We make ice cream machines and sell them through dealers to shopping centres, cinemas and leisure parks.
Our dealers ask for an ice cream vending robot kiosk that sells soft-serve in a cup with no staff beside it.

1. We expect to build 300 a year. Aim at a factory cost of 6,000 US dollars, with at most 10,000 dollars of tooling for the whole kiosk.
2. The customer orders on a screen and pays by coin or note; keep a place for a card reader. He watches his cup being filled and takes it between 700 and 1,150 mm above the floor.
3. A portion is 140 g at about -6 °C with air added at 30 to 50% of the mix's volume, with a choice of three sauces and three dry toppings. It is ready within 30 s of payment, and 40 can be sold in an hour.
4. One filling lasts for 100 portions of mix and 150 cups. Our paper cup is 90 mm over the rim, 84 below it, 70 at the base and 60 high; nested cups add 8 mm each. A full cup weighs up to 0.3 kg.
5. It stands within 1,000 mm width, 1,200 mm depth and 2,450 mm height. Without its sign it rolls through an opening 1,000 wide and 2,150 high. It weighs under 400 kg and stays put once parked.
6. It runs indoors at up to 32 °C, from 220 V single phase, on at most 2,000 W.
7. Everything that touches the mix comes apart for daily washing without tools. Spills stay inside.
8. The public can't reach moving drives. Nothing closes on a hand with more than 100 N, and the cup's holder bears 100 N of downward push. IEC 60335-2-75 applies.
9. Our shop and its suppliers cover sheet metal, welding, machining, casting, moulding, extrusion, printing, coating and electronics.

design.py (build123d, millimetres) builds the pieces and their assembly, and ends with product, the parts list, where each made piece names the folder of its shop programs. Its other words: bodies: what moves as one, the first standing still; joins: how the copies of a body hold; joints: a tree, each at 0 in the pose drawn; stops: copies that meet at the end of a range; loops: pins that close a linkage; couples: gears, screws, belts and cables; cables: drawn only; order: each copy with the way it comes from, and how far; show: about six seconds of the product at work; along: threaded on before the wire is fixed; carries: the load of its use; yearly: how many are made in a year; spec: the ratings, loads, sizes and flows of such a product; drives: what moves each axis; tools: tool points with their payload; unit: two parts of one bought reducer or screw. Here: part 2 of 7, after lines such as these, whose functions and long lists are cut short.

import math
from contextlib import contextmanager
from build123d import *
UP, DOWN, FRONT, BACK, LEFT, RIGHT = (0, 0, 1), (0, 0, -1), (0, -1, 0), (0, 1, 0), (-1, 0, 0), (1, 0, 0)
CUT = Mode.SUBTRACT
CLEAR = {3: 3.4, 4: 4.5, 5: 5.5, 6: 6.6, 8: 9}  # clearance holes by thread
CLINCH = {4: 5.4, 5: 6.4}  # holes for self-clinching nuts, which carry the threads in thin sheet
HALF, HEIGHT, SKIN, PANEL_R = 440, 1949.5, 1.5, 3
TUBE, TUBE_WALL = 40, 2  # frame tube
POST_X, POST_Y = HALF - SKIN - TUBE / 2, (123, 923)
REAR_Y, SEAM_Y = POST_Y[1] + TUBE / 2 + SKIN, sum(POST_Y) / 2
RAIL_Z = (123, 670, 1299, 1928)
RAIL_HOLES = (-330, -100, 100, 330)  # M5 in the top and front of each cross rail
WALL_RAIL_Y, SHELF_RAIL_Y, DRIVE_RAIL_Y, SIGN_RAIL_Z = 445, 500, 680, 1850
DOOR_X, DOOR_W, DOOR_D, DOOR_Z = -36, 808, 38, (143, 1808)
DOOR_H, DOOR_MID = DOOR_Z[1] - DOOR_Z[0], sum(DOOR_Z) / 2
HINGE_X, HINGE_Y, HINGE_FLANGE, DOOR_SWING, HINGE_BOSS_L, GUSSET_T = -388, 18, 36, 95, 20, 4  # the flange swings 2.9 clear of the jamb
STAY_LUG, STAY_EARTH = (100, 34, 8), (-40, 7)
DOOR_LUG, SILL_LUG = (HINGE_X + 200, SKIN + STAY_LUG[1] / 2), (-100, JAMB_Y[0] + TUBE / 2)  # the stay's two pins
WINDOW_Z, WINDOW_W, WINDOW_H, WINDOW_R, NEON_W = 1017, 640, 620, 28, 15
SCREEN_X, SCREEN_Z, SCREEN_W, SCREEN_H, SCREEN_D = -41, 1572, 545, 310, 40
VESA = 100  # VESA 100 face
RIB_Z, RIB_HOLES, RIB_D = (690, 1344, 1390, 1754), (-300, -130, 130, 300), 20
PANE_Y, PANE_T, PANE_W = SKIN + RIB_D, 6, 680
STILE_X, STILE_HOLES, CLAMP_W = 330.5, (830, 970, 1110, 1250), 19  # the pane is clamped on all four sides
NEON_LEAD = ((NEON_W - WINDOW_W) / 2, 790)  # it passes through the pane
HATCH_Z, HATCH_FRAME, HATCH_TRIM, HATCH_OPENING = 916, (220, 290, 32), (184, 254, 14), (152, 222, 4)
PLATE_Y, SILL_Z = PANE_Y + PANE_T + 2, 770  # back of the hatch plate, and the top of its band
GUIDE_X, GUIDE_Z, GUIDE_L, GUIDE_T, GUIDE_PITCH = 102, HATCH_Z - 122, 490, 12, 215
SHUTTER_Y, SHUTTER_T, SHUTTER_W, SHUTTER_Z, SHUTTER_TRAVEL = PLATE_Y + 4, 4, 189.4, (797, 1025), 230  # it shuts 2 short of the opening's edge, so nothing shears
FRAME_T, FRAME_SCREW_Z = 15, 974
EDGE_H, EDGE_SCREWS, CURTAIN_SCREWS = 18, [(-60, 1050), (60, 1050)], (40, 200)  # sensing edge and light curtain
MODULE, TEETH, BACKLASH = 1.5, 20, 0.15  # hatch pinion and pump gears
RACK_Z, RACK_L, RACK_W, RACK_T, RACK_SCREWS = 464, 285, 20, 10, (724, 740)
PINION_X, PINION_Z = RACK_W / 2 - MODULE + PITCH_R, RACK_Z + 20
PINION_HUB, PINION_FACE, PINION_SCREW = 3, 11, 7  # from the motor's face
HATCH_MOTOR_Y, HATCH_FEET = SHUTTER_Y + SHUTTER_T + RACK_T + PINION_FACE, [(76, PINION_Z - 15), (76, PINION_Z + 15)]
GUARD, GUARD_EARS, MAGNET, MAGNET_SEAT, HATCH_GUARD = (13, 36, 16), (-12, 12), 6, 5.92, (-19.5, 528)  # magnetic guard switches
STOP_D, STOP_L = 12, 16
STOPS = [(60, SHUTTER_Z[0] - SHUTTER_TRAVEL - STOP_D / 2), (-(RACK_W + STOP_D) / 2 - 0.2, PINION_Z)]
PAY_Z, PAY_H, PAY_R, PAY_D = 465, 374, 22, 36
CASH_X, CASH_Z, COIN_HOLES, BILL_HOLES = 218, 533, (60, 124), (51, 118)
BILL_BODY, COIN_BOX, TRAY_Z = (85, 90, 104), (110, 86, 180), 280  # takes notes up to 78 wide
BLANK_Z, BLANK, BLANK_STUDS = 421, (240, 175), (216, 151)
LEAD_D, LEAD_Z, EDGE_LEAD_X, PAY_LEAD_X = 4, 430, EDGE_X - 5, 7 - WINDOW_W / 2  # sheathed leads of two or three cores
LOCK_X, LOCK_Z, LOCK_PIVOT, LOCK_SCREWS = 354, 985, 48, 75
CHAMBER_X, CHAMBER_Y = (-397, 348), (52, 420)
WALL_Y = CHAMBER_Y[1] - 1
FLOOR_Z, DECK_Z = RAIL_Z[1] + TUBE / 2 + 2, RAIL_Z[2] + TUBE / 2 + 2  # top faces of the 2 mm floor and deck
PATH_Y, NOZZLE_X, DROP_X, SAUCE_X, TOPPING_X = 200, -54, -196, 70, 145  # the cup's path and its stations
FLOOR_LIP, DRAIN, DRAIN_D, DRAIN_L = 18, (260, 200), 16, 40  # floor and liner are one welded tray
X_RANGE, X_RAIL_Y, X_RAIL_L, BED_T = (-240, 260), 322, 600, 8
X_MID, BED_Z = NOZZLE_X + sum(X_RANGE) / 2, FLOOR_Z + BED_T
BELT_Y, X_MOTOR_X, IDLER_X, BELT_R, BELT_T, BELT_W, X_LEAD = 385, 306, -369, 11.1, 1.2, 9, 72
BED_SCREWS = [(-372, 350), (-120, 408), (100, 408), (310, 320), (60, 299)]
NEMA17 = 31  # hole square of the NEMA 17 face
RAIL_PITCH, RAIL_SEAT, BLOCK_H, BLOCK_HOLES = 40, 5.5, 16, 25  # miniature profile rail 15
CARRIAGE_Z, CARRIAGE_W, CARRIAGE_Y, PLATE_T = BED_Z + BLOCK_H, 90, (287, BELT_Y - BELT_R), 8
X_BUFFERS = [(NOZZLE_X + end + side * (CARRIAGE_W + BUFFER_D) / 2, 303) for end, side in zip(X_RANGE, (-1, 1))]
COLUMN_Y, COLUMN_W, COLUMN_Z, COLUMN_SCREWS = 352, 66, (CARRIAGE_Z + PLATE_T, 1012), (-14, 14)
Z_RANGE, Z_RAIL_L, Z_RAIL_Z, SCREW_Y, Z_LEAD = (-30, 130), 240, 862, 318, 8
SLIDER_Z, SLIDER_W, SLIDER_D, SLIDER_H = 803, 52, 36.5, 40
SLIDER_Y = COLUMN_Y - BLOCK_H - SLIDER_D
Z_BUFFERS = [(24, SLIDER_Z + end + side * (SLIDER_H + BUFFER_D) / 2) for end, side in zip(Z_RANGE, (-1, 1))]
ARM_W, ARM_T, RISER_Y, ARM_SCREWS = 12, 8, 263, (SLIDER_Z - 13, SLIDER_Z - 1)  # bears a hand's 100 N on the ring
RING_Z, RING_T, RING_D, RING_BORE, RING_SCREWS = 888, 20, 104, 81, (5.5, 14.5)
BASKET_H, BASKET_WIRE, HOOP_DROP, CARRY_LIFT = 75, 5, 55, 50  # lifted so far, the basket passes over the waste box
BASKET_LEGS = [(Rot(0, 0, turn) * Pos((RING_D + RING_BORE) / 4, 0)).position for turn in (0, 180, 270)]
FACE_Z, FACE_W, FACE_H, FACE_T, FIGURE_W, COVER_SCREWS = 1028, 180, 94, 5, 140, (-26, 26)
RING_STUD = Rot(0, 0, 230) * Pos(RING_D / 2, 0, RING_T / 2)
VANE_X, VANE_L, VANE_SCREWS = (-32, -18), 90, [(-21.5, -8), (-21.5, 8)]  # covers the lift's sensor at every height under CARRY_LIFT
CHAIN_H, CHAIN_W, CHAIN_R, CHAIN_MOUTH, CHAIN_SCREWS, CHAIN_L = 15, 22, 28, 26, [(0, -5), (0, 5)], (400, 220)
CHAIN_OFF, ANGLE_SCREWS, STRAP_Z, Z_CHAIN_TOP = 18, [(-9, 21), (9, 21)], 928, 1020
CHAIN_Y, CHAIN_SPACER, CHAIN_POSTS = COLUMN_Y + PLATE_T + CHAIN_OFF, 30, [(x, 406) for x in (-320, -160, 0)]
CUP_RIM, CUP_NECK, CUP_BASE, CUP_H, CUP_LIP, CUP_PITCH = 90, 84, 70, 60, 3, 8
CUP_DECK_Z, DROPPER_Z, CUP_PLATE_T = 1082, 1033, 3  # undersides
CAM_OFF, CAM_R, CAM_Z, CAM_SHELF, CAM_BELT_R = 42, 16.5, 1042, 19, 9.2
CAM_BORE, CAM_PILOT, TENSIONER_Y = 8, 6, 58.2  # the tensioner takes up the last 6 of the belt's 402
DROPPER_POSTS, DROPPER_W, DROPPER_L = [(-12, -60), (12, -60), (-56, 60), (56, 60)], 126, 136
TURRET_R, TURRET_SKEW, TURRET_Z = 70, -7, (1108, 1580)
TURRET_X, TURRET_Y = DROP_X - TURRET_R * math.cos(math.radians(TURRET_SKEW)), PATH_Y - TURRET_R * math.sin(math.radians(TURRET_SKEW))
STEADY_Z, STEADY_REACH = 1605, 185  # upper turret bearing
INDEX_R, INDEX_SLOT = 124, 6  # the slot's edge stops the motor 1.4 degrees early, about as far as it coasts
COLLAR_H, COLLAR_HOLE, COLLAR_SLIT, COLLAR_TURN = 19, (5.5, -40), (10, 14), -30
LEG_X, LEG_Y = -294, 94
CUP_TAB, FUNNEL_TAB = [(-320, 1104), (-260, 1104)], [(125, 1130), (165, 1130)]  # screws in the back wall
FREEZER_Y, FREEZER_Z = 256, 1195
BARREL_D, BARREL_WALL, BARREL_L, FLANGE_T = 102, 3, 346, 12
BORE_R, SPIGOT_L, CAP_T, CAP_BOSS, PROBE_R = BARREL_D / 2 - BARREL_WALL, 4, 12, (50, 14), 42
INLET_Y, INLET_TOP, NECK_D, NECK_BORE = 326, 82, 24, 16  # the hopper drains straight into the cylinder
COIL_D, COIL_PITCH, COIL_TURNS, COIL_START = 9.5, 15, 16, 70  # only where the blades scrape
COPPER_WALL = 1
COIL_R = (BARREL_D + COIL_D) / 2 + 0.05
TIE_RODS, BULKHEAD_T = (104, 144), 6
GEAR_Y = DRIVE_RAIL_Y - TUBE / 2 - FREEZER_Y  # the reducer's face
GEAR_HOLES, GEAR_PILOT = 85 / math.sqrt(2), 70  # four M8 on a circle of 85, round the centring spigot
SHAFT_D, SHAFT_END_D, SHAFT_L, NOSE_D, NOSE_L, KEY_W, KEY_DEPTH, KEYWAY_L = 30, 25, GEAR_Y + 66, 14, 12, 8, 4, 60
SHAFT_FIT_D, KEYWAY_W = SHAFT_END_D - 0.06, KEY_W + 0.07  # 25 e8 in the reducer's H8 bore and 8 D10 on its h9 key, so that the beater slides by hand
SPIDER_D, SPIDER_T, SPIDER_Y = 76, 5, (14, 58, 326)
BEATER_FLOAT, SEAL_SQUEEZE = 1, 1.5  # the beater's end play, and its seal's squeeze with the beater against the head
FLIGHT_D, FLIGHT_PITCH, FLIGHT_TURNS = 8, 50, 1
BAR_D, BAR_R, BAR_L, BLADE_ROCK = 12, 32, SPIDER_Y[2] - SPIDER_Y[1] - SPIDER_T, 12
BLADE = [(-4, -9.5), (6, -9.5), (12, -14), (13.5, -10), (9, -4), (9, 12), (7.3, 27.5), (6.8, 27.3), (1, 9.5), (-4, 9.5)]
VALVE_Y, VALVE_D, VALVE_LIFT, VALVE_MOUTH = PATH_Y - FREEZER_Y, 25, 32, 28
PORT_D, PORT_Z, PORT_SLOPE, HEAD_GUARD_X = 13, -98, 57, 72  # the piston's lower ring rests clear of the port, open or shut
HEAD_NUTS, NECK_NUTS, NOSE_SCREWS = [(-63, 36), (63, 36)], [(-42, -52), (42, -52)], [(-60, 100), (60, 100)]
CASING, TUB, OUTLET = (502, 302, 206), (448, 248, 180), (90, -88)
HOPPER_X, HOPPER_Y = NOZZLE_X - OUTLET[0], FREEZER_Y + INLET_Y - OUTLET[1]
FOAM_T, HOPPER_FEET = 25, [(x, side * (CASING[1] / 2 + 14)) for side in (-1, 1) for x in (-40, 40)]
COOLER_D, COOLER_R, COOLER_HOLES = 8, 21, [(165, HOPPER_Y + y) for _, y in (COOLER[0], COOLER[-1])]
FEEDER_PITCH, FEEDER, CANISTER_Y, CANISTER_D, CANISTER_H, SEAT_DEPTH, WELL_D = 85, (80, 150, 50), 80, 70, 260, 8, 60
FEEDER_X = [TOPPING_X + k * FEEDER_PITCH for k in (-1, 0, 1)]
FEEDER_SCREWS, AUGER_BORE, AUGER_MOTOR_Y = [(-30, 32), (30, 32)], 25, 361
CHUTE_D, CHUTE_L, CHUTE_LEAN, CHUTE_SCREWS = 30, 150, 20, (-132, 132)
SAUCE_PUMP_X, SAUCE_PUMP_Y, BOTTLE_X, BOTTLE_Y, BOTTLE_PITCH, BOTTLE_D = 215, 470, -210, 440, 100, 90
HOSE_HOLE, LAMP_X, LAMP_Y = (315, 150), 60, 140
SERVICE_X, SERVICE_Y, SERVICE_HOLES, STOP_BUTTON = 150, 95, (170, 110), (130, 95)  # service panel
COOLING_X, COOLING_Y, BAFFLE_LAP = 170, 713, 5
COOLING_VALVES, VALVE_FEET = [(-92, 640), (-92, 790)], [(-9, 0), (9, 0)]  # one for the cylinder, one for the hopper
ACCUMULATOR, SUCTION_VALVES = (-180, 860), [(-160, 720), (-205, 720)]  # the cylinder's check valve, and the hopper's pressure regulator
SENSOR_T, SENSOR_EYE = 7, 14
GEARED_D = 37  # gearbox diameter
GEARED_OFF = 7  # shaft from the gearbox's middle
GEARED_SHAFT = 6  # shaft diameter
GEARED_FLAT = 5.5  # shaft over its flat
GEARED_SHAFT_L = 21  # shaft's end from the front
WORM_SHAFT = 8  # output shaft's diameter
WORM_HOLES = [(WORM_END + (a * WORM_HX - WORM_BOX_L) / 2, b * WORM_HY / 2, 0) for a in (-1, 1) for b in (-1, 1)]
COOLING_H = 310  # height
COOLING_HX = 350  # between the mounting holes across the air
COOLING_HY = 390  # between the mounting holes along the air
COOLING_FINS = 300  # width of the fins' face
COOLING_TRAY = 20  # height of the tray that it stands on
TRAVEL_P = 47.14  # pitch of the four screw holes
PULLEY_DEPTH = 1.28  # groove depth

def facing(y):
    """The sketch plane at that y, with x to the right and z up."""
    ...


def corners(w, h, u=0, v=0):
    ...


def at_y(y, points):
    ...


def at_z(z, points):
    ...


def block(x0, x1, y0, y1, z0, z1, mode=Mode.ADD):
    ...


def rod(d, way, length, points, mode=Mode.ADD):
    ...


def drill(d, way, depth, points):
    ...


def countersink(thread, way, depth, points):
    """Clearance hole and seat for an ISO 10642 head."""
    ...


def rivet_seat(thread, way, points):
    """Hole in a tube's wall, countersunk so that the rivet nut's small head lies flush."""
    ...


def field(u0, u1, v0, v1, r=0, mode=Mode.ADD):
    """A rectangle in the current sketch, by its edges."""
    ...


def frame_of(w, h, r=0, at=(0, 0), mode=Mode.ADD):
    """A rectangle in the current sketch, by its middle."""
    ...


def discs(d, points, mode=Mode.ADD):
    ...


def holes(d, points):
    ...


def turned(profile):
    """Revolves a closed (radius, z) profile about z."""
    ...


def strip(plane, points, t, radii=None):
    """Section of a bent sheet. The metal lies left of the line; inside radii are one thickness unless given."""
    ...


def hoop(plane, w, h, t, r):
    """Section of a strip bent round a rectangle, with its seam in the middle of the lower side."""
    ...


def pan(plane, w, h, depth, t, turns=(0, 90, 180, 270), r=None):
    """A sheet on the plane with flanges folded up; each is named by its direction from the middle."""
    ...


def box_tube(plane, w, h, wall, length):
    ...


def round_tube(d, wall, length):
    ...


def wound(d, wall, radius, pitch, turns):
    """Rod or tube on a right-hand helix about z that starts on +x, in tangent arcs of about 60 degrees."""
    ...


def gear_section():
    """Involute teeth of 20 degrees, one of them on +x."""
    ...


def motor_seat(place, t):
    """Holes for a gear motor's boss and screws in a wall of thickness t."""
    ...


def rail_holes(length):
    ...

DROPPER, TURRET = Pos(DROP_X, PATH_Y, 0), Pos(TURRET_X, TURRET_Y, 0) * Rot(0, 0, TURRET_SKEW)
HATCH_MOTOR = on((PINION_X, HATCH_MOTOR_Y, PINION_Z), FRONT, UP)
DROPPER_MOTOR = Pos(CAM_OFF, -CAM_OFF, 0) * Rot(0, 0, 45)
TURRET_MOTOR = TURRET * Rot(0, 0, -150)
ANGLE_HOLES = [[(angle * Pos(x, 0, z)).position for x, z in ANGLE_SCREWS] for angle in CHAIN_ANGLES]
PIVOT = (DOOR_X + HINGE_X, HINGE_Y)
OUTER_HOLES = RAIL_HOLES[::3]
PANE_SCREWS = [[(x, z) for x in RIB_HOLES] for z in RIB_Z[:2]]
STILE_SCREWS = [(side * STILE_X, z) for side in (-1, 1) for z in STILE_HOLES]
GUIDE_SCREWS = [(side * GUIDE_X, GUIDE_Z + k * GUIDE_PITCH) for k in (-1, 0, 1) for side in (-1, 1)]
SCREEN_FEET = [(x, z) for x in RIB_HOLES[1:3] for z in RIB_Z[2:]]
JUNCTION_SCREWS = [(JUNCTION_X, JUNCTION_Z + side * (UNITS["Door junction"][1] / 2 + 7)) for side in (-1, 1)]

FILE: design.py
GUARD_SCREWS = [(HATCH_GUARD[0], HATCH_GUARD[1] + ear) for ear in GUARD_EARS]
HATCH_NUTS = GUIDE_SCREWS[:2] + STOPS + HATCH_FEET + JUNCTION_SCREWS + EDGE_SCREWS + GUARD_SCREWS
LOCK_HOLES = [(LOCK_X, LOCK_Z + side * LOCK_SCREWS) for side in (-1, 1)]


def make_door_skin():
    with BuildPart() as skin:
        pan(Plane((0, 0, DOOR_MID), x_dir=RIGHT, z_dir=BACK), DOOR_W, DOOR_H, DOOR_D, SKIN, r=PANEL_R)
        with BuildSketch(Plane.XZ):
            frame_of(WINDOW_W + 0.4, WINDOW_H + 0.4, WINDOW_R, (0, WINDOW_Z))
            frame_of(SCREEN_W + 1, SCREEN_H + 1, 1, (SCREEN_X, SCREEN_Z))
            frame_of(WINDOW_W - 40, PAY_H - 40, 10, (0, PAY_Z))
            frame_of(26, 130, 1, (LOCK_X, LOCK_Z))
            discs(CLEAR[4], LOCK_HOLES)
            discs(LEAD_D + 0.5, [(side * EDGE_LEAD_X, LEAD_Z) for side in (-1, 1)])
        extrude(amount=-SKIN, mode=CUT)
        drill(16.5, UP, DOOR_H, [(HINGE_X, HINGE_Y, DOOR_Z[0])])
        block(-DOOR_W / 2, SKIN - DOOR_W / 2, HINGE_FLANGE, DOOR_D, *DOOR_Z, CUT)
    return skin.part


def make_door_rib():
    with BuildPart() as rib:
        box_tube(Plane.YZ, RIB_D, 30, 2, DOOR_W - 2 * (SKIN + PANEL_R))
        rivet_seat(4, FRONT, [(x, RIB_D / 2, 0) for x in RIB_HOLES])
    return rib.part


def make_window_stile():
    with BuildPart() as stile:
        box_tube(Plane.XY.offset(WINDOW_Z), RIB_D, RIB_D, 2, RIB_Z[1] - RIB_Z[0] - 30)
        rivet_seat(4, FRONT, [(0, RIB_D / 2, z) for z in STILE_HOLES])
    return stile.part


def make_side_clamp():
    with BuildPart() as clamp:
        with BuildSketch(Plane.XZ):
            field(-CLAMP_W / 2, CLAMP_W / 2, SILL_Z + 1, RIB_Z[1] - CLAMP_W / 2 - 1, 2)
            holes(CLEAR[4], [(0, z) for z in STILE_HOLES])
        extrude(amount=2)
    return clamp.part


def make_top_clamp():
    with BuildPart() as clamp:
        with BuildSketch(Plane.XZ):
            frame_of(PANE_W, CLAMP_W, 2, (0, RIB_Z[1]))
            holes(CLEAR[4], PANE_SCREWS[1])
        extrude(amount=2)
    return clamp.part


def make_hinge_boss():
    with BuildPart() as boss:
        turned([(8, 0.5), (8.5, 0), (12, 0), (12, HINGE_BOSS_L), (8, HINGE_BOSS_L)])
    return boss.part


def make_hinge_gusset():
    with BuildPart() as gusset:
        with BuildSketch():
            field(SKIN - DOOR_W / 2, HINGE_X + 30, SKIN, DOOR_D - 3, PANEL_R + 1)
        extrude(amount=GUSSET_T / 2, both=True)
    return gusset.part


def make_stay_lug():
    with BuildPart() as lug:
        with BuildSketch():
            RectangleRounded(*STAY_LUG[:2], 3)
            holes(6, [(0, 0)])
            holes(4, [STAY_EARTH])
        extrude(amount=STAY_LUG[2])
    return lug.part


def stay_line(swing):
    """From the door's pin to the sill's."""
    return Vector(SILL_LUG) - (Pos(*PIVOT) * Rot(0, 0, -swing) * Pos(DOOR_LUG[0] - HINGE_X, DOOR_LUG[1] - HINGE_Y)).position


def make_door_stay():  # the end of its slot stops the open door
    shut, wide_open = stay_line(-3).length - 3, stay_line(DOOR_SWING).length
    with BuildPart() as stay:
        with BuildSketch():
            with Locations((wide_open / 2, 0)):
                SlotCenterToCenter(wide_open, 22)
            with Locations(((shut + wide_open) / 2, 0)):
                SlotCenterToCenter(wide_open - shut, 10.3, mode=CUT)
            holes(10.3, [(0, 0)])
        extrude(amount=3)
    return stay.part


def make_window_pane():
    with BuildPart() as pane:
        with BuildSketch(Plane.XZ):
            field(-PANE_W / 2, PANE_W / 2, RIB_Z[0] - 13, RIB_Z[1] + 13, 5)
            frame_of(*HATCH_OPENING, (0, HATCH_Z), CUT)
            holes(6.5, PANE_SCREWS[0] + PANE_SCREWS[1] + STILE_SCREWS + GUIDE_SCREWS[2:] + [NEON_LEAD])
            holes(9, EDGE_SCREWS)
        extrude(amount=-PANE_T)
    return pane.part


def make_hatch_frame():
    with BuildPart() as frame:
        with BuildSketch(Plane.XZ):
            RectangleRounded(*HATCH_FRAME)
            RectangleRounded(*HATCH_TRIM, mode=CUT)
        extrude(amount=FRAME_T)
        drill(4, FRONT, FRAME_T - 3, [(x, 0, z - HATCH_Z) for x, z in GUIDE_SCREWS[2:]])
        drill(4, RIGHT, 10, [(-HATCH_FRAME[0] / 2, -FRAME_T / 2, FRAME_SCREW_Z - HATCH_Z)])
    return frame.part


def make_hatch_trim():
    with BuildPart() as trim:
        with BuildSketch(Plane.XZ):
            RectangleRounded(*HATCH_TRIM)
            offset(amount=-0.15)
            RectangleRounded(*HATCH_OPENING, mode=CUT)
        extrude(amount=FRAME_T + 3)
    return trim.part


def make_hatch_plate():
    with BuildPart() as plate:
        with BuildSketch(Plane.XZ):
            field(-PANE_W / 2, PANE_W / 2, RIB_Z[0] - 13, SILL_Z, 3)
            field(-HATCH_FRAME[0] / 2, HATCH_FRAME[0] / 2, RACK_Z - 20, HATCH_Z + HATCH_FRAME[1] / 2, HATCH_FRAME[2])
            frame_of(*HATCH_OPENING, (0, HATCH_Z), CUT)
            holes(CLEAR[4], PANE_SCREWS[0] + GUIDE_SCREWS[2:])
            holes(CLINCH[4], HATCH_NUTS)
        extrude(amount=2)
    return plate.part


GUIDE = [(-14, 0), (8, 0), (8, GUIDE_T), (-14, GUIDE_T), (-14, 8.25), (-7, 8.25), (-7, 3.75), (-14, 3.75)]
END_SENSORS = (-50, -235)  # the upper one sees the rack's tip when shut; the lower one loses it 40 before the open stop


def make_shutter_guide():
    with BuildPart() as guide:
        with BuildSketch():
            Polygon(*GUIDE, align=None)
        extrude(amount=GUIDE_L / 2, both=True)
        drill(CLEAR[4], FRONT, GUIDE_T, [(0, GUIDE_T, k * GUIDE_PITCH) for k in (-1, 0, 1)])
        for z in CURTAIN_SCREWS:
            drill(3, FRONT, GUIDE_T, [(0, GUIDE_T, side * z) for side in (-1, 1)])
        drill(3, FRONT, GUIDE_T, [(0, GUIDE_T, -z) for z in END_SENSORS])  # the left guide stands upside down
    return guide.part


def make_shutter():
    with BuildPart() as shutter:
        with BuildSketch(Plane.XZ):
            field(-SHUTTER_W / 2, SHUTTER_W / 2, *SHUTTER_Z, 4)
            field(-RACK_W / 2, RACK_W / 2, RACK_SCREWS[0] - 12, HATCH_Z, 4)
            holes(CLEAR[4], [(-2, z) for z in RACK_SCREWS])
        extrude(amount=-SHUTTER_T)
    return shutter.part


RACK_GAPS = range(-3, 51)  # counted from the pinion


def make_rack():
    pitch, slope, line = math.pi * MODULE, math.tan(math.radians(20)), RACK_W / 2 - MODULE
    with BuildPart() as rack:
        with BuildSketch(Plane.XZ):
            field(-RACK_W / 2, RACK_W / 2, RACK_Z - PINION_Z, RACK_Z - PINION_Z + RACK_L)
            with Locations(*[(line, k * pitch) for k in RACK_GAPS]):
                Polygon(*[(x, side * (pitch / 4 + x * slope)) for x, side in ((-1.25 * MODULE, -1), (MODULE, -1), (MODULE, 1), (-1.25 * MODULE, 1))], align=None, mode=CUT)
            holes(4, [(-2, z - PINION_Z) for z in RACK_SCREWS])
        extrude(amount=RACK_T / 2, both=True)
        drill(MAGNET_SEAT, RIGHT, MAGNET, [(-RACK_W / 2, 0, HATCH_GUARD[1] - PINION_Z)])
    return rack.part


SET_SCREW = 13  # from a gear motor's face to the set screw on its shaft; driven pieces have that face as z = 0


def make_pinion():
    with BuildPart() as pinion:
        extrude(Pos(0, 0, PINION_FACE) * gear_section(), amount=RACK_T, dir=UP)
        rod(22, UP, PINION_FACE - PINION_HUB, [(0, 0, PINION_HUB)])
        drill(WORM_SHAFT, UP, 30, [(0, 0, 0)])
        drill(4, BACK, 11, [(0, 0, PINION_SCREW)])
    return pinion.part


HATCH_MOTOR_SCREWS = [(HATCH_MOTOR * Pos(hole)).position for hole in WORM_HOLES]


def make_hatch_motor_bracket():
    with BuildPart() as bracket:
        extrude(strip(Plane.XY.offset(PINION_Z - 9), [(0, HATCH_MOTOR_Y - 2), (60, HATCH_MOTOR_Y - 2), (60, PLATE_Y), (86, PLATE_Y)], 2), amount=34, both=True)
        drill(14, FRONT, 2, [HATCH_MOTOR.position])
        drill(CLEAR[4], FRONT, 2, HATCH_MOTOR_SCREWS)
        drill(CLEAR[4], BACK, 2, at_y(PLATE_Y, HATCH_FEET))
    return bracket.part


def make_stop_post():
    with BuildPart() as post:
        rod(STOP_D, UP, STOP_L, [(0, 0, 0)])
        drill(4.2, UP, STOP_L, [(0, 0, 0)])
    return post.part


def make_screen_bracket():
    low, high = RIB_Z[2:]
    with BuildPart() as bracket:
        line = [(PANE_Y, high + 14), (PANE_Y, high - 16), (SCREEN_D, high - 16), (SCREEN_D, low + 16), (PANE_Y, low + 16), (PANE_Y, low - 14)]
        extrude(strip(Plane.YZ, line, SKIN), amount=145, both=True)
        drill(CLEAR[4], BACK, SKIN, at_y(PANE_Y, SCREEN_FEET) + at_y(SCREEN_D, corners(VESA, VESA, SCREEN_X, SCREEN_Z)))
    return bracket.part


def make_payment_rim():
    with BuildPart() as rim:
        extrude(hoop(Plane.XZ, WINDOW_W, PAY_H, SKIN, PAY_R - SKIN), amount=PAY_D, dir=FRONT)
    return rim.part


def make_payment_face():
    with BuildPart() as face:
        with BuildSketch(Plane.XZ):
            frame_of(WINDOW_W, PAY_H, PAY_R, (0, PAY_Z))
            frame_of(45, 105, 0, (-CASH_X, CASH_Z), CUT)
            frame_of(BILL_BODY[0] + 1, BILL_BODY[2] + 1, 0, (CASH_X, CASH_Z), CUT)
            frame_of(BLANK[0] - 50, BLANK[1] - 50, 5, (0, BLANK_Z), CUT)
            holes(CLEAR[4], corners(*COIN_HOLES, -CASH_X, CASH_Z) + corners(*BILL_HOLES, CASH_X, CASH_Z) + corners(*BLANK_STUDS, 0, BLANK_Z))
            holes(LEAD_D + 0.5, [(PAY_LEAD_X, LEAD_Z)])
        extrude(amount=2)
    return face.part


def make_reader_blank():
    with BuildPart() as blank:
        with BuildSketch(Plane.XZ):
            RectangleRounded(*BLANK, 2)
            holes(4, corners(*BLANK_STUDS))
        extrude(amount=SKIN)
    return blank.part


def make_cash_tray():  # the coin box stands in it
    with BuildPart() as tray:
        pan(Plane.XY, COIN_BOX[0] + 10, COIN_BOX[1] + 10, 16, 2)
    return tray.part


# ---------------------------------------------------------------- chamber and decks

FLOOR_SCREWS = [(x, y) for x in OUTER_HOLES for y in (POST_Y[0], WALL_RAIL_Y)]
DECK_SCREWS = [(x, WALL_RAIL_Y) for x in RAIL_HOLES[2:]] + [(x, POST_Y[1]) for x in OUTER_HOLES]
SHELF_SCREWS = [(x, y) for x in RAIL_HOLES[1::2] for y in (SHELF_RAIL_Y, POST_Y[1])]
COOLING_BOLTS = corners(COOLING_HY, COOLING_HX, COOLING_X, COOLING_Y)
VALVE_SCREWS = [(x + u, y + v) for x, y in COOLING_VALVES + SUCTION_VALVES for u, v in VALVE_FEET]
FLANGE_SCREWS = [(NOZZLE_X + x, FREEZER_Y + FLANGE_T / 2) for x in (-35, 35)]
ACTUATOR_HOLES = corners(44, 44)
STEADY, STEADY_HOLES = TURRET * Rot(0, 0, -30), [(x, STEADY_REACH + 22) for x in (-15, 15)]  # its arm lies between two stacks
STEADY_FEET = [tuple((STEADY * Pos(hole)).position)[:2] for hole in STEADY_HOLES]
BRACKET_FEET = [(side * FEEDER_PITCH / 2, 16) for side in (-1, 1)]
DECK_BRACKETS = [(TOPPING_X, AUGER_MOTOR_Y), (SAUCE_PUMP_X, SAUCE_PUMP_Y), (SERVICE_X, SERVICE_Y)]
RACK_FEET = corners(338, 70)
LAMP_SCREWS = [(LAMP_X + x, LAMP_Y) for x in (-150, 150)]
DUCT_X, DUCT_Y, DUCT_Z = 38, WALL_Y - 12.5, (800, 1085)
SWITCH_REACH, SWITCH_HOLES = 48.5, [(0, 0), (0, 20)]
SWITCHES = [Pos(325, PANE_Y + SWITCH_REACH), Pos(SKIN + RIB_D + SWITCH_REACH - HALF, 850) * Rot(0, 0, -90)]  # front and side door
WALL_HOLE_D, GROMMET_D, WALL_HOLES = 16, 12, [(DUCT_X, DUCT_Z[1] - 25), (-375, 1110), (-375, 1135)]  # for the carriage's and the dropper's leads


def make_chamber_floor():
    with BuildPart() as floor:
        line = [(CHAMBER_Y[0] - 2, FLOOR_LIP), (CHAMBER_Y[0] - 2, -2), (WALL_RAIL_Y + TUBE / 2, -2)]
        extrude(strip(Plane.YZ.offset(CHAMBER_X[0]), line, 2), amount=CHAMBER_X[1] - CHAMBER_X[0], dir=RIGHT)
        with BuildSketch():
            discs(CLEAR[5], FLOOR_SCREWS + [(LEG_X, LEG_Y)])
            discs(CLINCH[4], BED_SCREWS)
            discs(DRAIN_D - 3, [DRAIN])
            frame_of(24, 18, 4, (IDLER_X, BELT_Y))
            frame_of(59, 59, 2, (X_MOTOR_X, BELT_Y))
        extrude(amount=-2, mode=CUT)
    return floor.part


def make_chamber_liner():
    (left, right), (front, back) = CHAMBER_X, CHAMBER_Y
    with BuildPart() as liner:
        extrude(strip(Plane.XY.offset(FLOOR_Z), [(right, front), (right, back), (left, back), (left, front)], 1), amount=DECK_Z - 2 - FLOOR_Z, dir=UP)
        fillet(liner.edges().filter_by(Axis.X).group_by(Axis.Y)[0].group_by(Axis.Z)[0], 2)  # lies in the bend of the floor's lip
        block(right - 1, right, front, front + 34, FLOOR_Z + FLOOR_LIP, DECK_Z, CUT)
        block(NOZZLE_X - 84, NOZZLE_X + 120, WALL_Y, back, FREEZER_Z - 88, DECK_Z, CUT)
        drill(WALL_HOLE_D, BACK, 1, at_y(WALL_Y, WALL_HOLES[:1]))
        drill(GROMMET_D, BACK, 1, at_y(WALL_Y, WALL_HOLES[1:]))
        drill(CLEAR[4], BACK, 1, at_y(WALL_Y, CUP_TAB + FUNNEL_TAB))
    return liner.part


def make_drain_stub():
    return round_tube(DRAIN_D, 1.5, DRAIN_L)


def make_cable_duct():
    with BuildPart() as duct:
        box_tube(Plane.XY.offset(sum(DUCT_Z) / 2), 25, 25, 1.5, DUCT_Z[1] - DUCT_Z[0])
        drill(WALL_HOLE_D, FRONT, 1.5, [(0, 12.5, WALL_HOLES[0][1])])
    return duct.part


SWITCH_SCREWS = [tuple((switch * Pos(hole)).position)[:2] for switch in SWITCHES for hole in SWITCH_HOLES]
CHUTE_BOLTS = [(TOPPING_X + x, PATH_Y) for x in CHUTE_SCREWS]
DECK_NUTS = (STEADY_FEET + SWITCH_SCREWS + [(NOZZLE_X + x, PATH_Y + y) for x, y in ACTUATOR_HOLES]
             + [(fx + x, PATH_Y + y) for fx in FEEDER_X for x, y in FEEDER_SCREWS] + [(u + x, v + y) for u, v in DECK_BRACKETS for x, y in BRACKET_FEET]
             + [(BOTTLE_X + x, BOTTLE_Y + y) for x, y in RACK_FEET] + [(HOPPER_X + x, HOPPER_Y + y) for x, y in HOPPER_FEET])


def make_upper_deck():
    with BuildPart() as deck:
        line = [(POST_Y[1] + 18, 0), (CHAMBER_Y[0] - 2, 0), (CHAMBER_Y[0] - 2, -24)]
        extrude(strip(Plane.YZ.offset(CHAMBER_X[0]), line, 2), amount=CHAMBER_X[1] - CHAMBER_X[0], dir=RIGHT)
        with BuildSketch():
            field(-HALF, TURRET_X + 129, 0, TURRET_Y + 129, 20)  # the turret's bay
        extrude(amount=-24, mode=CUT)
        with BuildSketch():
            discs(CLINCH[4], DECK_NUTS + LAMP_SCREWS + CHUTE_BOLTS)
            discs(CLEAR[5], DECK_SCREWS + FLANGE_SCREWS)
            discs(28, [(NOZZLE_X, PATH_Y), (HOPPER_X + OUTLET[0], HOPPER_Y + OUTLET[1]), *COOLER_HOLES])
            discs(26, [(x, PATH_Y) for x in FEEDER_X])
            discs(40, [HOSE_HOLE])
        extrude(amount=-2, mode=CUT)
    return deck.part


def make_machine_shelf():
    with BuildPart() as shelf:
        with BuildSketch():
            field(-230, 395, SHELF_RAIL_Y - 18, POST_Y[1] + 18, 5)
            holes(CLEAR[5], SHELF_SCREWS)
            holes(CLEAR[8], COOLING_BOLTS + [ACCUMULATOR])
            holes(CLEAR[4], VALVE_SCREWS)
        extrude(amount=3)
    return shelf.part


def make_condenser_baffle():  # closes the frame's bay round the fins, so that the fan draws through the louvre only
    foot, half = FLOOR_Z + 1, COOLING_FINS / 2 - BAFFLE_LAP
    with BuildPart() as baffle:
        with BuildSketch(Plane.YZ):
            field(SEAM_Y + TUBE / 2, POST_Y[1] - TUBE / 2, foot + COOLING_TRAY, RAIL_Z[2] - TUBE / 2)
            field(COOLING_Y - half, COOLING_Y + half, foot, foot + COOLING_H - BAFFLE_LAP, 5, CUT)
        extrude(amount=FOAM_T)
    return baffle.part


# ---------------------------------------------------------------- cup carrier

# The lift homes first, to its vane's edge at CARRY_LIFT, where the whole travel is free
X_HOME, Z_HOME, CUP_SENSOR_Z = (NOZZLE_X + X_RANGE[0], 350), (sum(VANE_X) / 2, SLIDER_Z - SLIDER_H / 2 + CARRY_LIFT - SENSOR_EYE), 858
JAW_Y, JAW_SCREWS = BELT_Y - BELT_R - BELT_T - 6, (-24, 24)


def make_stage_bed():
    with BuildPart() as bed:
        with BuildSketch():
            field(IDLER_X - 20, X_MOTOR_X + 34, 292, BELT_Y + 31, 6)
            holes(3, [(X_MID + x, X_RAIL_Y) for x in rail_holes(X_RAIL_L)[::2]] + [X_HOME])
            holes(4, X_BUFFERS + CHAIN_POSTS)
            holes(5, corners(TRAVEL_P, TRAVEL_P, X_MOTOR_X, BELT_Y))
            with Locations((IDLER_X, BELT_Y)):
                SlotCenterToCenter(8, 7.2, mode=CUT)  # the idler is drawn back here to tension the belt
            holes(38.3, [(X_MOTOR_X, BELT_Y)])  # NEMA 23 pilot
            holes(CLEAR[4], BED_SCREWS)
        extrude(amount=BED_T)
    return bed.part


def make_carriage_plate():
    front, back = CARRIAGE_Y
    with BuildPart() as plate:
        block(-CARRIAGE_W / 2, CARRIAGE_W / 2, front, back, 0, PLATE_T)
        drill(CLEAR[3], UP, PLATE_T, at_z(0, corners(BLOCK_HOLES, BLOCK_HOLES, 0, X_RAIL_Y)))
        drill(CLEAR[4], UP, PLATE_T, [(x, JAW_Y, 0) for x in JAW_SCREWS])
        countersink(4, UP, PLATE_T, [(x, COLUMN_Y + PLATE_T / 2, 0) for x in COLUMN_SCREWS])
        drill(4, BACK, 12, [(x, front, PLATE_T / 2) for x in COVER_SCREWS])
        drill(4, FRONT, 11, [(x, back, PLATE_T / 2) for x in (-7, 7)])
    return plate.part

def make_belt_jaw():
    with BuildPart() as jaw:
        block(-30, 30, -6, 6, -12, 0)
        drill(4, DOWN, 12, [(x, 0, 0) for x in JAW_SCREWS])
    return jaw.part


CLAMP_T = 5
CLAMP = [(-21, 0), *[(3 * k + x, y) for k in range(-6, 7) for x, y in ((-1, 0), (-0.8, PULLEY_DEPTH), (0.8, PULLEY_DEPTH), (1, 0))], (21, 0), (21, CLAMP_T), (-21, CLAMP_T)]


def make_belt_clamp():  # its grooves take 13 teeth of the belt, and the jaw keeps them in
    with BuildPart() as clamp:
        with BuildSketch(Plane.XY.offset(-12)):
            Polygon(*CLAMP, align=None)
        extrude(amount=PLATE_T + 14)
        drill(CLEAR[4], FRONT, CLAMP_T, [(x, CLAMP_T, PLATE_T / 2) for x in (-7, 7)])
    return clamp.part


def make_column():
    with BuildPart() as column:
        block(-COLUMN_W / 2, COLUMN_W / 2, 0, PLATE_T, *COLUMN_Z)
        drill(3, BACK, PLATE_T, at_y(0, [(0, Z_RAIL_Z + z) for z in rail_holes(Z_RAIL_L)] + [Z_HOME]))
        drill(4, BACK, PLATE_T, at_y(0, Z_BUFFERS))
        drill(4, FRONT, PLATE_T, [hole - (0, COLUMN_Y, 0) for hole in ANGLE_HOLES[0]])
        for z, way in zip(COLUMN_Z, (UP, DOWN)):
            drill(4, way, 14, [(x, PLATE_T / 2, z) for x in COLUMN_SCREWS])
    return column.part


def make_lift_motor_plate():
    with BuildPart() as plate:
        block(-COLUMN_W / 2, COLUMN_W / 2, CARRIAGE_Y[0], COLUMN_Y + PLATE_T + 2, 0, PLATE_T)
        drill(22.2, UP, PLATE_T, [(0, SCREW_Y, 0)])  # NEMA 17 pilot
        drill(CLEAR[3], UP, PLATE_T, at_z(0, corners(NEMA17, NEMA17, 0, SCREW_Y)))
        drill(CLEAR[4], UP, PLATE_T, [(x, COLUMN_Y + PLATE_T / 2, 0) for x in COLUMN_SCREWS])
        drill(4, BACK, 12, [(x, CARRIAGE_Y[0], PLATE_T / 2) for x in COVER_SCREWS])
    return plate.part


def make_slider():
    with BuildPart() as slider:
        block(-SLIDER_W / 2, SLIDER_W / 2, 0, SLIDER_D, -SLIDER_H / 2, SLIDER_H / 2)
        drill(CLEAR[3], BACK, SLIDER_D, at_y(0, corners(BLOCK_HOLES, BLOCK_HOLES)))
        drill(10.4, DOWN, SLIDER_H, [(0, SCREW_Y - SLIDER_Y, SLIDER_H / 2)])
        drill(3, DOWN, 10, [(0, SCREW_Y - SLIDER_Y + y, SLIDER_H / 2) for y in (-8, 8)])
        drill(4, BACK, 10.5, [(0, 0, z - SLIDER_Z) for z in ARM_SCREWS])
        drill(3, FRONT, 8, at_y(SLIDER_D, VANE_SCREWS))
    return slider.part


def make_lift_vane():
    with BuildPart() as vane:
        with BuildSketch(Plane.XZ):
            field(*VANE_X, -SLIDER_H / 2, VANE_L - SLIDER_H / 2, 1)
            holes(CLEAR[3], VANE_SCREWS)
        extrude(amount=-1.5)
    return vane.part


def make_chain_shelf():
    with BuildPart() as shelf:
        with BuildSketch():
            field(CHAIN_POSTS[0][0] - 20, CHAIN_POSTS[-1][0] + 12, CHAIN_Y - CHAIN_W / 2 - 1, BELT_Y + 31, 3)
            holes(CLEAR[4], CHAIN_POSTS)
            holes(3, [(x, CHAIN_Y + y) for x, y in CHAIN_SCREWS])
            holes(9, BED_SCREWS[1:2])  # lets that screw and its key through
        extrude(amount=3)
    return shelf.part


def make_chain_angle():
    with BuildPart() as angle:
        extrude(strip(Plane.YZ, [(0, 30), (0, 0), (CHAIN_OFF + CHAIN_W / 2, 0)], 2), amount=16, both=True)
        drill(CLEAR[4], BACK, 2, at_y(0, ANGLE_SCREWS))
        drill(3, UP, 2, [(x, CHAIN_OFF + y, 0) for x, y in CHAIN_SCREWS])
    return angle.part


STRAP_X = FIGURE_W / 2 + CHAIN_OFF


def make_chain_strap():
    with BuildPart() as strap:
        with BuildSketch(Plane.XZ):
            field(-ARM_W / 2, STRAP_X + CHAIN_W / 2, RING_Z, RING_Z + RING_T, 2)
            field(STRAP_X - CHAIN_W / 2, STRAP_X + CHAIN_W / 2, RING_Z, STRAP_Z + 6, 2)
            holes(CLEAR[4], [(0, RING_Z + z) for z in RING_SCREWS])
            holes(3, [(STRAP_X + x, STRAP_Z) for _, x in CHAIN_SCREWS])
        extrude(amount=-2)
    return strap.part


def make_cup_arm():  # cut from plate in side view
    knee = SLIDER_Z + 22
    with BuildPart() as arm:
        line = [(SLIDER_Y, SLIDER_Z - 20), (SLIDER_Y, knee), (RISER_Y + ARM_T, knee), (RISER_Y + ARM_T, RING_Z + RING_T + 1)]
        extrude(strip(Plane.YZ, line, ARM_T, [4, 4]), amount=ARM_W / 2, both=True)
        drill(CLEAR[4], FRONT, ARM_T, [(0, SLIDER_Y, z) for z in ARM_SCREWS])
        drill(CLEAR[4], BACK, ARM_T, [(0, RISER_Y, RING_Z + z) for z in RING_SCREWS])
        drill(3, BACK, ARM_T, [(0, RISER_Y, CUP_SENSOR_Z)])
    return arm.part


def make_cup_ring():
    with BuildPart() as ring:
        with BuildSketch() as outline:
            Circle(RING_D / 2)
            field(-16, 16, 0, RISER_Y - PATH_Y)
            fillet(outline.vertices().filter_by_position(Axis.Y, 40, 55), 10)
            Circle(RING_BORE / 2, mode=CUT)
        extrude(amount=RING_T)
        drill(4, FRONT, 17, [(0, RISER_Y - PATH_Y, z) for z in RING_SCREWS])
        countersink(3, DOWN, RING_T, [leg + (0, 0, RING_T) for leg in BASKET_LEGS])
        drill(5, -Plane(RING_STUD).x_dir, 13, [RING_STUD.position])
    return ring.part


def make_basket_leg():
    with BuildPart() as leg:
        rod(BASKET_WIRE, DOWN, BASKET_H, [(0, 0, 0)])
        drill(3, DOWN, 7, [(0, 0, 0)])
    return leg.part


def make_basket_hoop():
    with BuildPart() as ring:
        with BuildSketch():
            Circle(RING_D / 2)
            Circle(RING_BORE / 2, mode=CUT)
            holes(BASKET_WIRE + 0.2, BASKET_LEGS)
        extrude(amount=3)
    return ring.part


FIGURE_SCREWS = [(x, z + PLATE_T / 2) for x in COVER_SCREWS for z in (CARRIAGE_Z, COLUMN_Z[1])]


def make_figure_cover():
    side, front, back = FIGURE_W / 2, CARRIAGE_Y[0] - 1, COLUMN_Y + PLATE_T
    with BuildPart() as cover:
        extrude(strip(Plane.XY.offset(COLUMN_Z[0] + 4), [(-side, back), (-side, front), (side, front), (side, back)], 1), amount=342, dir=UP)
        block(-40, 40, front, front + 1, CARRIAGE_Z - 2, COLUMN_Z[0] + 4)
        with BuildSketch(facing(front)):
            field(-ARM_W / 2 - 2, ARM_W / 2 + 2, SLIDER_Z + Z_RANGE[0] - 24, SLIDER_Z + Z_RANGE[1] + 32, 4)
            discs(CLEAR[4], FIGURE_SCREWS)
        extrude(amount=-1, mode=CUT)
        drill(CLEAR[4], LEFT, 1, ANGLE_HOLES[1])
    return cover.part


def make_face_frame():
    with BuildPart() as frame:
        with BuildSketch(Plane.XZ):
            RectangleRounded(FACE_W, FACE_H, 26)
            holes(10, [(x, COLUMN_Z[1] + PLATE_T / 2 - FACE_Z) for x in COVER_SCREWS])
        extrude(amount=FACE_T)
    return frame.part


def make_face_visor():
    with BuildPart() as visor:
        with BuildSketch(Plane.XZ):
            RectangleRounded(FACE_W - 14, FACE_H - 14, 19)
        extrude(amount=2)
    return visor.part


# ---------------------------------------------------------------- cup dropper and turret

CAMS = [Rot(0, 0, turn) * Pos(CAM_OFF, -CAM_OFF, 0) * Rot(0, 0, 45) for turn in (0, 90, 180, 270)]  # each with +y toward the cup
CAM_SENSOR = (CAM_OFF - SENSOR_EYE, -CAM_OFF - 13.5)  # looks down on the drive cam's wedge
CAM_PINS = [tuple(cam.position)[:2] for cam in CAMS[1:]] + [(0, TENSIONER_Y)]


def make_cup_deck():
    with BuildPart() as deck:
        with BuildSketch():
            discs(236, [(TURRET_X, TURRET_Y)])
            discs(36, [(LEG_X, LEG_Y)])
            frame_of(DROPPER_W + 6, DROPPER_L, 12, (DROP_X, PATH_Y))
        extrude(amount=CUP_PLATE_T)
        extrude(strip(Plane.YZ.offset(-290), [(TURRET_Y, 0), (WALL_Y, 0), (WALL_Y, 32)], CUP_PLATE_T, [4]), amount=45, both=True)
        with BuildSketch():
            discs(CUP_RIM + 4, [(DROP_X, PATH_Y)])
            discs(CLEAR[5], [(LEG_X, LEG_Y)])
            discs(3, [(DROPPER * Pos(*CAM_SENSOR)).position])
        extrude(amount=CUP_PLATE_T, mode=CUT)
        countersink(3, DOWN, CUP_PLATE_T, [(DROP_X + x, PATH_Y + y, CUP_PLATE_T) for x, y in DROPPER_POSTS])
        drill(CLEAR[4], FRONT, CUP_PLATE_T, [(x, WALL_Y, z - CUP_DECK_Z) for x, z in CUP_TAB])
        motor_seat(TURRET_MOTOR, CUP_PLATE_T)
    return deck.part


def pillar(d, length, thread, depth):
    with BuildPart() as bar:
        rod(d, UP, length, [(0, 0, 0)])
        drill(thread, UP, depth, [(0, 0, 0)])
        drill(thread, DOWN, depth, [(0, 0, length)])
    return bar.part


def make_deck_leg():
    return pillar(25, CUP_DECK_Z - FLOOR_Z, 5, 14)


def make_dropper_post():
    return pillar(8, CUP_DECK_Z - DROPPER_Z - CUP_PLATE_T, 3, 10)


def make_dropper_plate():
    with BuildPart() as plate:
        with BuildSketch():
            RectangleRounded(DROPPER_W, DROPPER_L, 10)
            discs(44, [(DROPPER_MOTOR * Pos(0, -GEARED_OFF)).position])
            Circle(CUP_RIM / 2 + 2, mode=CUT)
            holes(CLEAR[3], DROPPER_POSTS)
            holes(CAM_PILOT, CAM_PINS[:3])
            with Locations(CAM_PINS[3]):
                SlotCenterToCenter(6, CAM_PILOT + 0.2, rotation=90, mode=CUT)
            holes(GEARED_D + 1, [(DROPPER.inverse() * TURRET_MOTOR * Pos(0, -GEARED_OFF)).position])
        extrude(amount=CUP_PLATE_T)
        motor_seat(DROPPER_MOTOR, CUP_PLATE_T)
    return plate.part


def make_cam_pin():
    pilot, journal, low = CAM_PILOT / 2 - 0.02, CAM_BORE / 2 - 0.04, 0.3 - CUP_PLATE_T
    with BuildPart() as pin:
        turned([(0, low), (pilot - 0.3, low), (pilot, low + 0.3), (pilot, 0), (6, 0), (6, 6), (journal, 6), (journal, 41.5), (journal - 0.5, 42), (0, 42)])
        drill(4, UP, 12, [(0, 0, low)])
    return pin.part


def cam_pulley():
    """20 teeth between two flanges, under a hub that the cup deck keeps down."""
    turned([(0, 0), (11, 0), (11, 2), (CAM_BELT_R, 2), (CAM_BELT_R, 12), (11, 14), (11, 16), (7, 16), (7, 39.5), (0, 39.5)])
    with BuildSketch(Plane.XY.offset(2), mode=Mode.PRIVATE) as grooves:
        with PolarLocations(CAM_BELT_R + 0.7, 20):
            SlotCenterToCenter(2, 1.9)
    extrude(grooves.sketch, amount=10, mode=CUT)


def make_tension_pulley():
    with BuildPart() as pulley:
        cam_pulley()
        drill(CAM_BORE, UP, 40, [(0, 0, 0)])
    return pulley.part


def scroll_cam():
    """A pulley, a shelf under the lowest cup's rim, and opposite it a wedge that takes the stack and pushes that cup 4 down."""
    cam_pulley()
    with BuildPart(mode=Mode.PRIVATE) as shelf:
        rod(2 * CAM_R, DOWN, 3, [(0, 0, CAM_SHELF)])
        block(-CAM_R, CAM_R, -CAM_R, 0, 0, CAM_SHELF, CUT)
    with BuildPart(mode=Mode.PRIVATE) as wedge:
        top = CAM_SHELF + CUP_PITCH - 0.4
        with BuildSketch(facing(3)):
            Polygon((-CAM_R, CAM_SHELF - 1), (CAM_R, top - 1.2), (CAM_R, top), (-CAM_R, top), align=None)
        extrude(amount=CAM_R + 3)
        rod(2 * CAM_R - 0.2, UP, 40, [(0, 0, 0)], Mode.INTERSECT)
    add([shelf.part, wedge.part])


def make_drive_cam():
    with BuildPart() as cam:
        scroll_cam()
        with BuildSketch():
            Circle(GEARED_SHAFT / 2 + 0.05)
            field(-4, 4, GEARED_FLAT - GEARED_SHAFT / 2 + 0.05, 4, mode=CUT)
        extrude(amount=DROPPER_Z + GEARED_SHAFT_L - CAM_Z, mode=CUT)
    return cam.part


def make_idle_cam():
    with BuildPart() as cam:
        scroll_cam()
        drill(CAM_BORE, UP, 40, [(0, 0, 0)])
    return cam.part


STACK_PLACES = [Rot(0, 0, turn) * Pos(TURRET_R, 0) for turn in (0, 120, 240)]
STACKS = [place.position for place in STACK_PLACES]
TURRET_SHAFT_D, GUIDE_TUBE_D = 20, 100


def make_lower_turret_disc():
    with BuildPart() as disc:
        with BuildSketch():
            Circle(TURRET_R - 10)
            discs(GUIDE_TUBE_D + 10, STACKS)
            holes(CUP_RIM + 4, STACKS)
            holes(TURRET_SHAFT_D + 0.2, [(0, 0)])
        extrude(amount=2)
    return disc.part


def make_upper_turret_disc():  # a slot lies under the sensor when a stack is over the dropper
    with BuildPart() as disc:
        with BuildSketch():
            Circle(INDEX_R + 5)
            with PolarLocations(INDEX_R, 3, 60):
                Rectangle(16, INDEX_SLOT, mode=CUT)
            holes(GUIDE_TUBE_D + 0.4, STACKS)
            holes(TURRET_SHAFT_D + 0.2, [(0, 0)])
        extrude(amount=2)
    return disc.part


def make_turret_shaft():
    r, top = TURRET_SHAFT_D / 2, STEADY_Z - CUP_DECK_Z - 2.5
    with BuildPart() as shaft:
        turned([(0, 8), (r, 8), (r, top), (2.97, top), (2.97, top + 9.5), (2.5, top + 10), (0, top + 10)])
        drill(GEARED_SHAFT, UP, 24, [(0, 0, 0)])
        drill(4, BACK, r, [(0, 0, SET_SCREW)])
    return shaft.part


def make_stack_collar():
    (hole, turn), (slit, depth) = COLLAR_HOLE, COLLAR_SLIT
    with BuildPart() as collar:
        add(round_tube(CUP_RIM + 8, 2, COLLAR_H))
        drill(hole, Plane(Rot(0, 0, turn)).x_dir, CUP_RIM, [(0, 0, 7)])
        with BuildSketch(Plane.YZ):
            with Locations((0, COLLAR_H)):
                SlotOverall(2 * depth, slit, rotation=90)
        extrude(amount=CUP_RIM, mode=CUT)
    return collar.part


def make_guide_tube():
    return round_tube(GUIDE_TUBE_D, 3, 480)


def make_turret_steady():
    reach, high = STEADY_REACH, STEADY_Z - DECK_Z
    with BuildPart() as steady:
        extrude(strip(Plane.YZ, [(-14, high), (reach, high), (reach, 0), (reach + 34, 0)], 3, [4, 4]), amount=25, both=True)
        drill(10, UP, 3, [(0, 0, high)])
        drill(3, UP, 3, [(0, INDEX_R + SENSOR_EYE, high)])
        drill(CLEAR[4], UP, 3, at_z(0, STEADY_HOLES))
        with BuildSketch(Plane.XY.offset(high)):
            for side in (-1, 1):
                frame_of(40, 200, 10, (side * 34, 0))
        extrude(amount=3, mode=CUT)
    return steady.part


# ---------------------------------------------------------------- freezer

BULKHEAD_SCREWS = [(x - NOZZLE_X, RAIL_Z[2] - FREEZER_Z) for x in RAIL_HOLES[:3]]
HEAD_GUARD_SCREWS = [(HEAD_GUARD_X, ear) for ear in GUARD_EARS]


def make_barrel():
    with BuildPart() as barrel:
        add(round_tube(BARREL_D, BARREL_WALL, BARREL_L))
        drill(NECK_D + 0.2, FRONT, BARREL_D, [(0, 0, INLET_Y)])
    return barrel.part


def make_barrel_flange():
    top = DECK_Z - 2 - FREEZER_Z
    with BuildPart() as flange:
        with BuildSketch(Plane.XZ):
            field(-84, 84, -86, top, 8)
            holes(BARREL_D + 0.2, [(0, 0)])
            holes(8, HEAD_NUTS + NECK_NUTS)
            holes(4, NOSE_SCREWS + HEAD_GUARD_SCREWS)
        extrude(amount=-FLANGE_T)
        countersink(8, BACK, FLANGE_T, at_y(0, corners(*TIE_RODS)))
        drill(5, DOWN, 13, [(x - NOZZLE_X, FLANGE_T / 2, top) for x, _ in FLANGE_SCREWS])
    return flange.part


def make_barrel_cap():
    """The beater's seal runs on its flat inner face, which a brush reaches."""
    r, spigot, bore, boss, end = BARREL_D / 2, BORE_R - 0.15, SHAFT_D / 2 + 0.5, CAP_BOSS[0] / 2 + 0.04, CAP_T + CAP_BOSS[1]
    with BuildPart() as cap:
        turned([(bore, -SPIGOT_L), (spigot, -SPIGOT_L), (spigot, 0), (r, 0), (r, CAP_T), (boss, CAP_T), (boss, end - 1), (boss - 1, end), (bore, end)])
        drill(6, DOWN, CAP_T + SPIGOT_L, [(0, PROBE_R, CAP_T)])
    return cap.part


def make_barrel_spacer():
    """Centres the cylinder in the bore that centres the reducer, and keeps the reducer's heat from it."""
    r, bore, length = GEAR_PILOT / 2 - 0.05, CAP_BOSS[0] / 2, GEAR_Y - BULKHEAD_T / 2 - BARREL_L - CAP_T
    with BuildPart() as spacer:
        turned([(bore, 0), (r, 0), (r, length - 0.5), (r - 0.5, length), (bore, length)])
        drill(10, BACK, r, [(0, 0, length / 2)])  # a leaking seal drips here, not into the reducer
    return spacer.part


def make_inlet_stub():
    return round_tube(NECK_D, (NECK_D - NECK_BORE) / 2, INLET_TOP - BORE_R)


def make_evaporator():
    with BuildPart() as coil:
        wound(COIL_D, COPPER_WALL, COIL_R, COIL_PITCH, COIL_TURNS)
    return coil.part


def make_tie_rod():
    return pillar(16, GEAR_Y - BULKHEAD_T - FLANGE_T, 8, 20)


def make_bulkhead():
    rail = RAIL_Z[2] - FREEZER_Z
    with BuildPart() as plate:
        with BuildSketch(Plane.XZ):
            field(-64, 64, -86, rail, 8)
            field(BULKHEAD_SCREWS[0][0] - 16, BULKHEAD_SCREWS[-1][0] + 16, rail - 50, rail + 18, 8)
            holes(GEAR_PILOT, [(0, 0)])
            holes(CLEAR[8], corners(*TIE_RODS) + corners(GEAR_HOLES, GEAR_HOLES))
            holes(CLEAR[5], BULKHEAD_SCREWS)
        extrude(amount=BULKHEAD_T)
    return plate.part


def make_beater_shaft():
    """The keyed end's shoulder puts the flight's thrust on the reducer."""
    r, end, nose = SHAFT_D / 2, SHAFT_FIT_D / 2, NOSE_D / 2 - 0.05
    with BuildPart() as shaft:
        turned([(0, -NOSE_L), (nose - 1, -NOSE_L), (nose, 1 - NOSE_L), (nose, SPIGOT_L + BEATER_FLOAT), (r, SPIGOT_L + BEATER_FLOAT), (r, GEAR_Y - 4), (r - 1.3, GEAR_Y),
                (end, GEAR_Y), (end, SHAFT_L - 3), (end - 1.5, SHAFT_L), (0, SHAFT_L)])
        with BuildSketch(Plane.YZ.offset(end)):
            with Locations((0, SHAFT_L)):
                SlotOverall(2 * KEYWAY_L, KEYWAY_W, rotation=90)  # DIN 6885 keyway, open so that the beater slides out for washing
        extrude(amount=-KEY_DEPTH, mode=CUT)
    return shaft.part


def make_beater_spider():
    with BuildPart() as spider:
        with BuildSketch():
            Circle(SPIDER_D / 2)
            Circle(SHAFT_D / 2 + 0.1, mode=CUT)
            with PolarLocations(26.5, 4, 45):
                Circle(7, mode=CUT)
        extrude(amount=SPIDER_T)
    return spider.part


FLIGHT_R = (SPIDER_D + FLIGHT_D) / 2 + 0.05


def make_beater_flight():
    with BuildPart() as flight:
        wound(FLIGHT_D, 0, FLIGHT_R, FLIGHT_PITCH, FLIGHT_TURNS)
    return flight.part


def make_blade_bar():
    with BuildPart() as bar:
        Cylinder(BAR_D / 2, BAR_L)
    return bar.part


def make_scraper_blade():
    with BuildPart() as blade:
        with BuildSketch():
            Polygon(*BLADE, align=None)
            with Locations((-BAR_D / 2, 0)):
                SlotCenterToCenter(BAR_D, BAR_D + 0.3, mode=CUT)  # it lifts off for washing once the beater is out
        extrude(amount=BAR_L / 2 - 0.5, both=True)
    return blade.part


PORT_WAY = Vector(0, -math.cos(math.radians(PORT_SLOPE)), -math.sin(math.radians(PORT_SLOPE)))
PORT_END = Vector(0, VALVE_Y + VALVE_D / 2, PORT_Z) + PORT_WAY * PORT_D
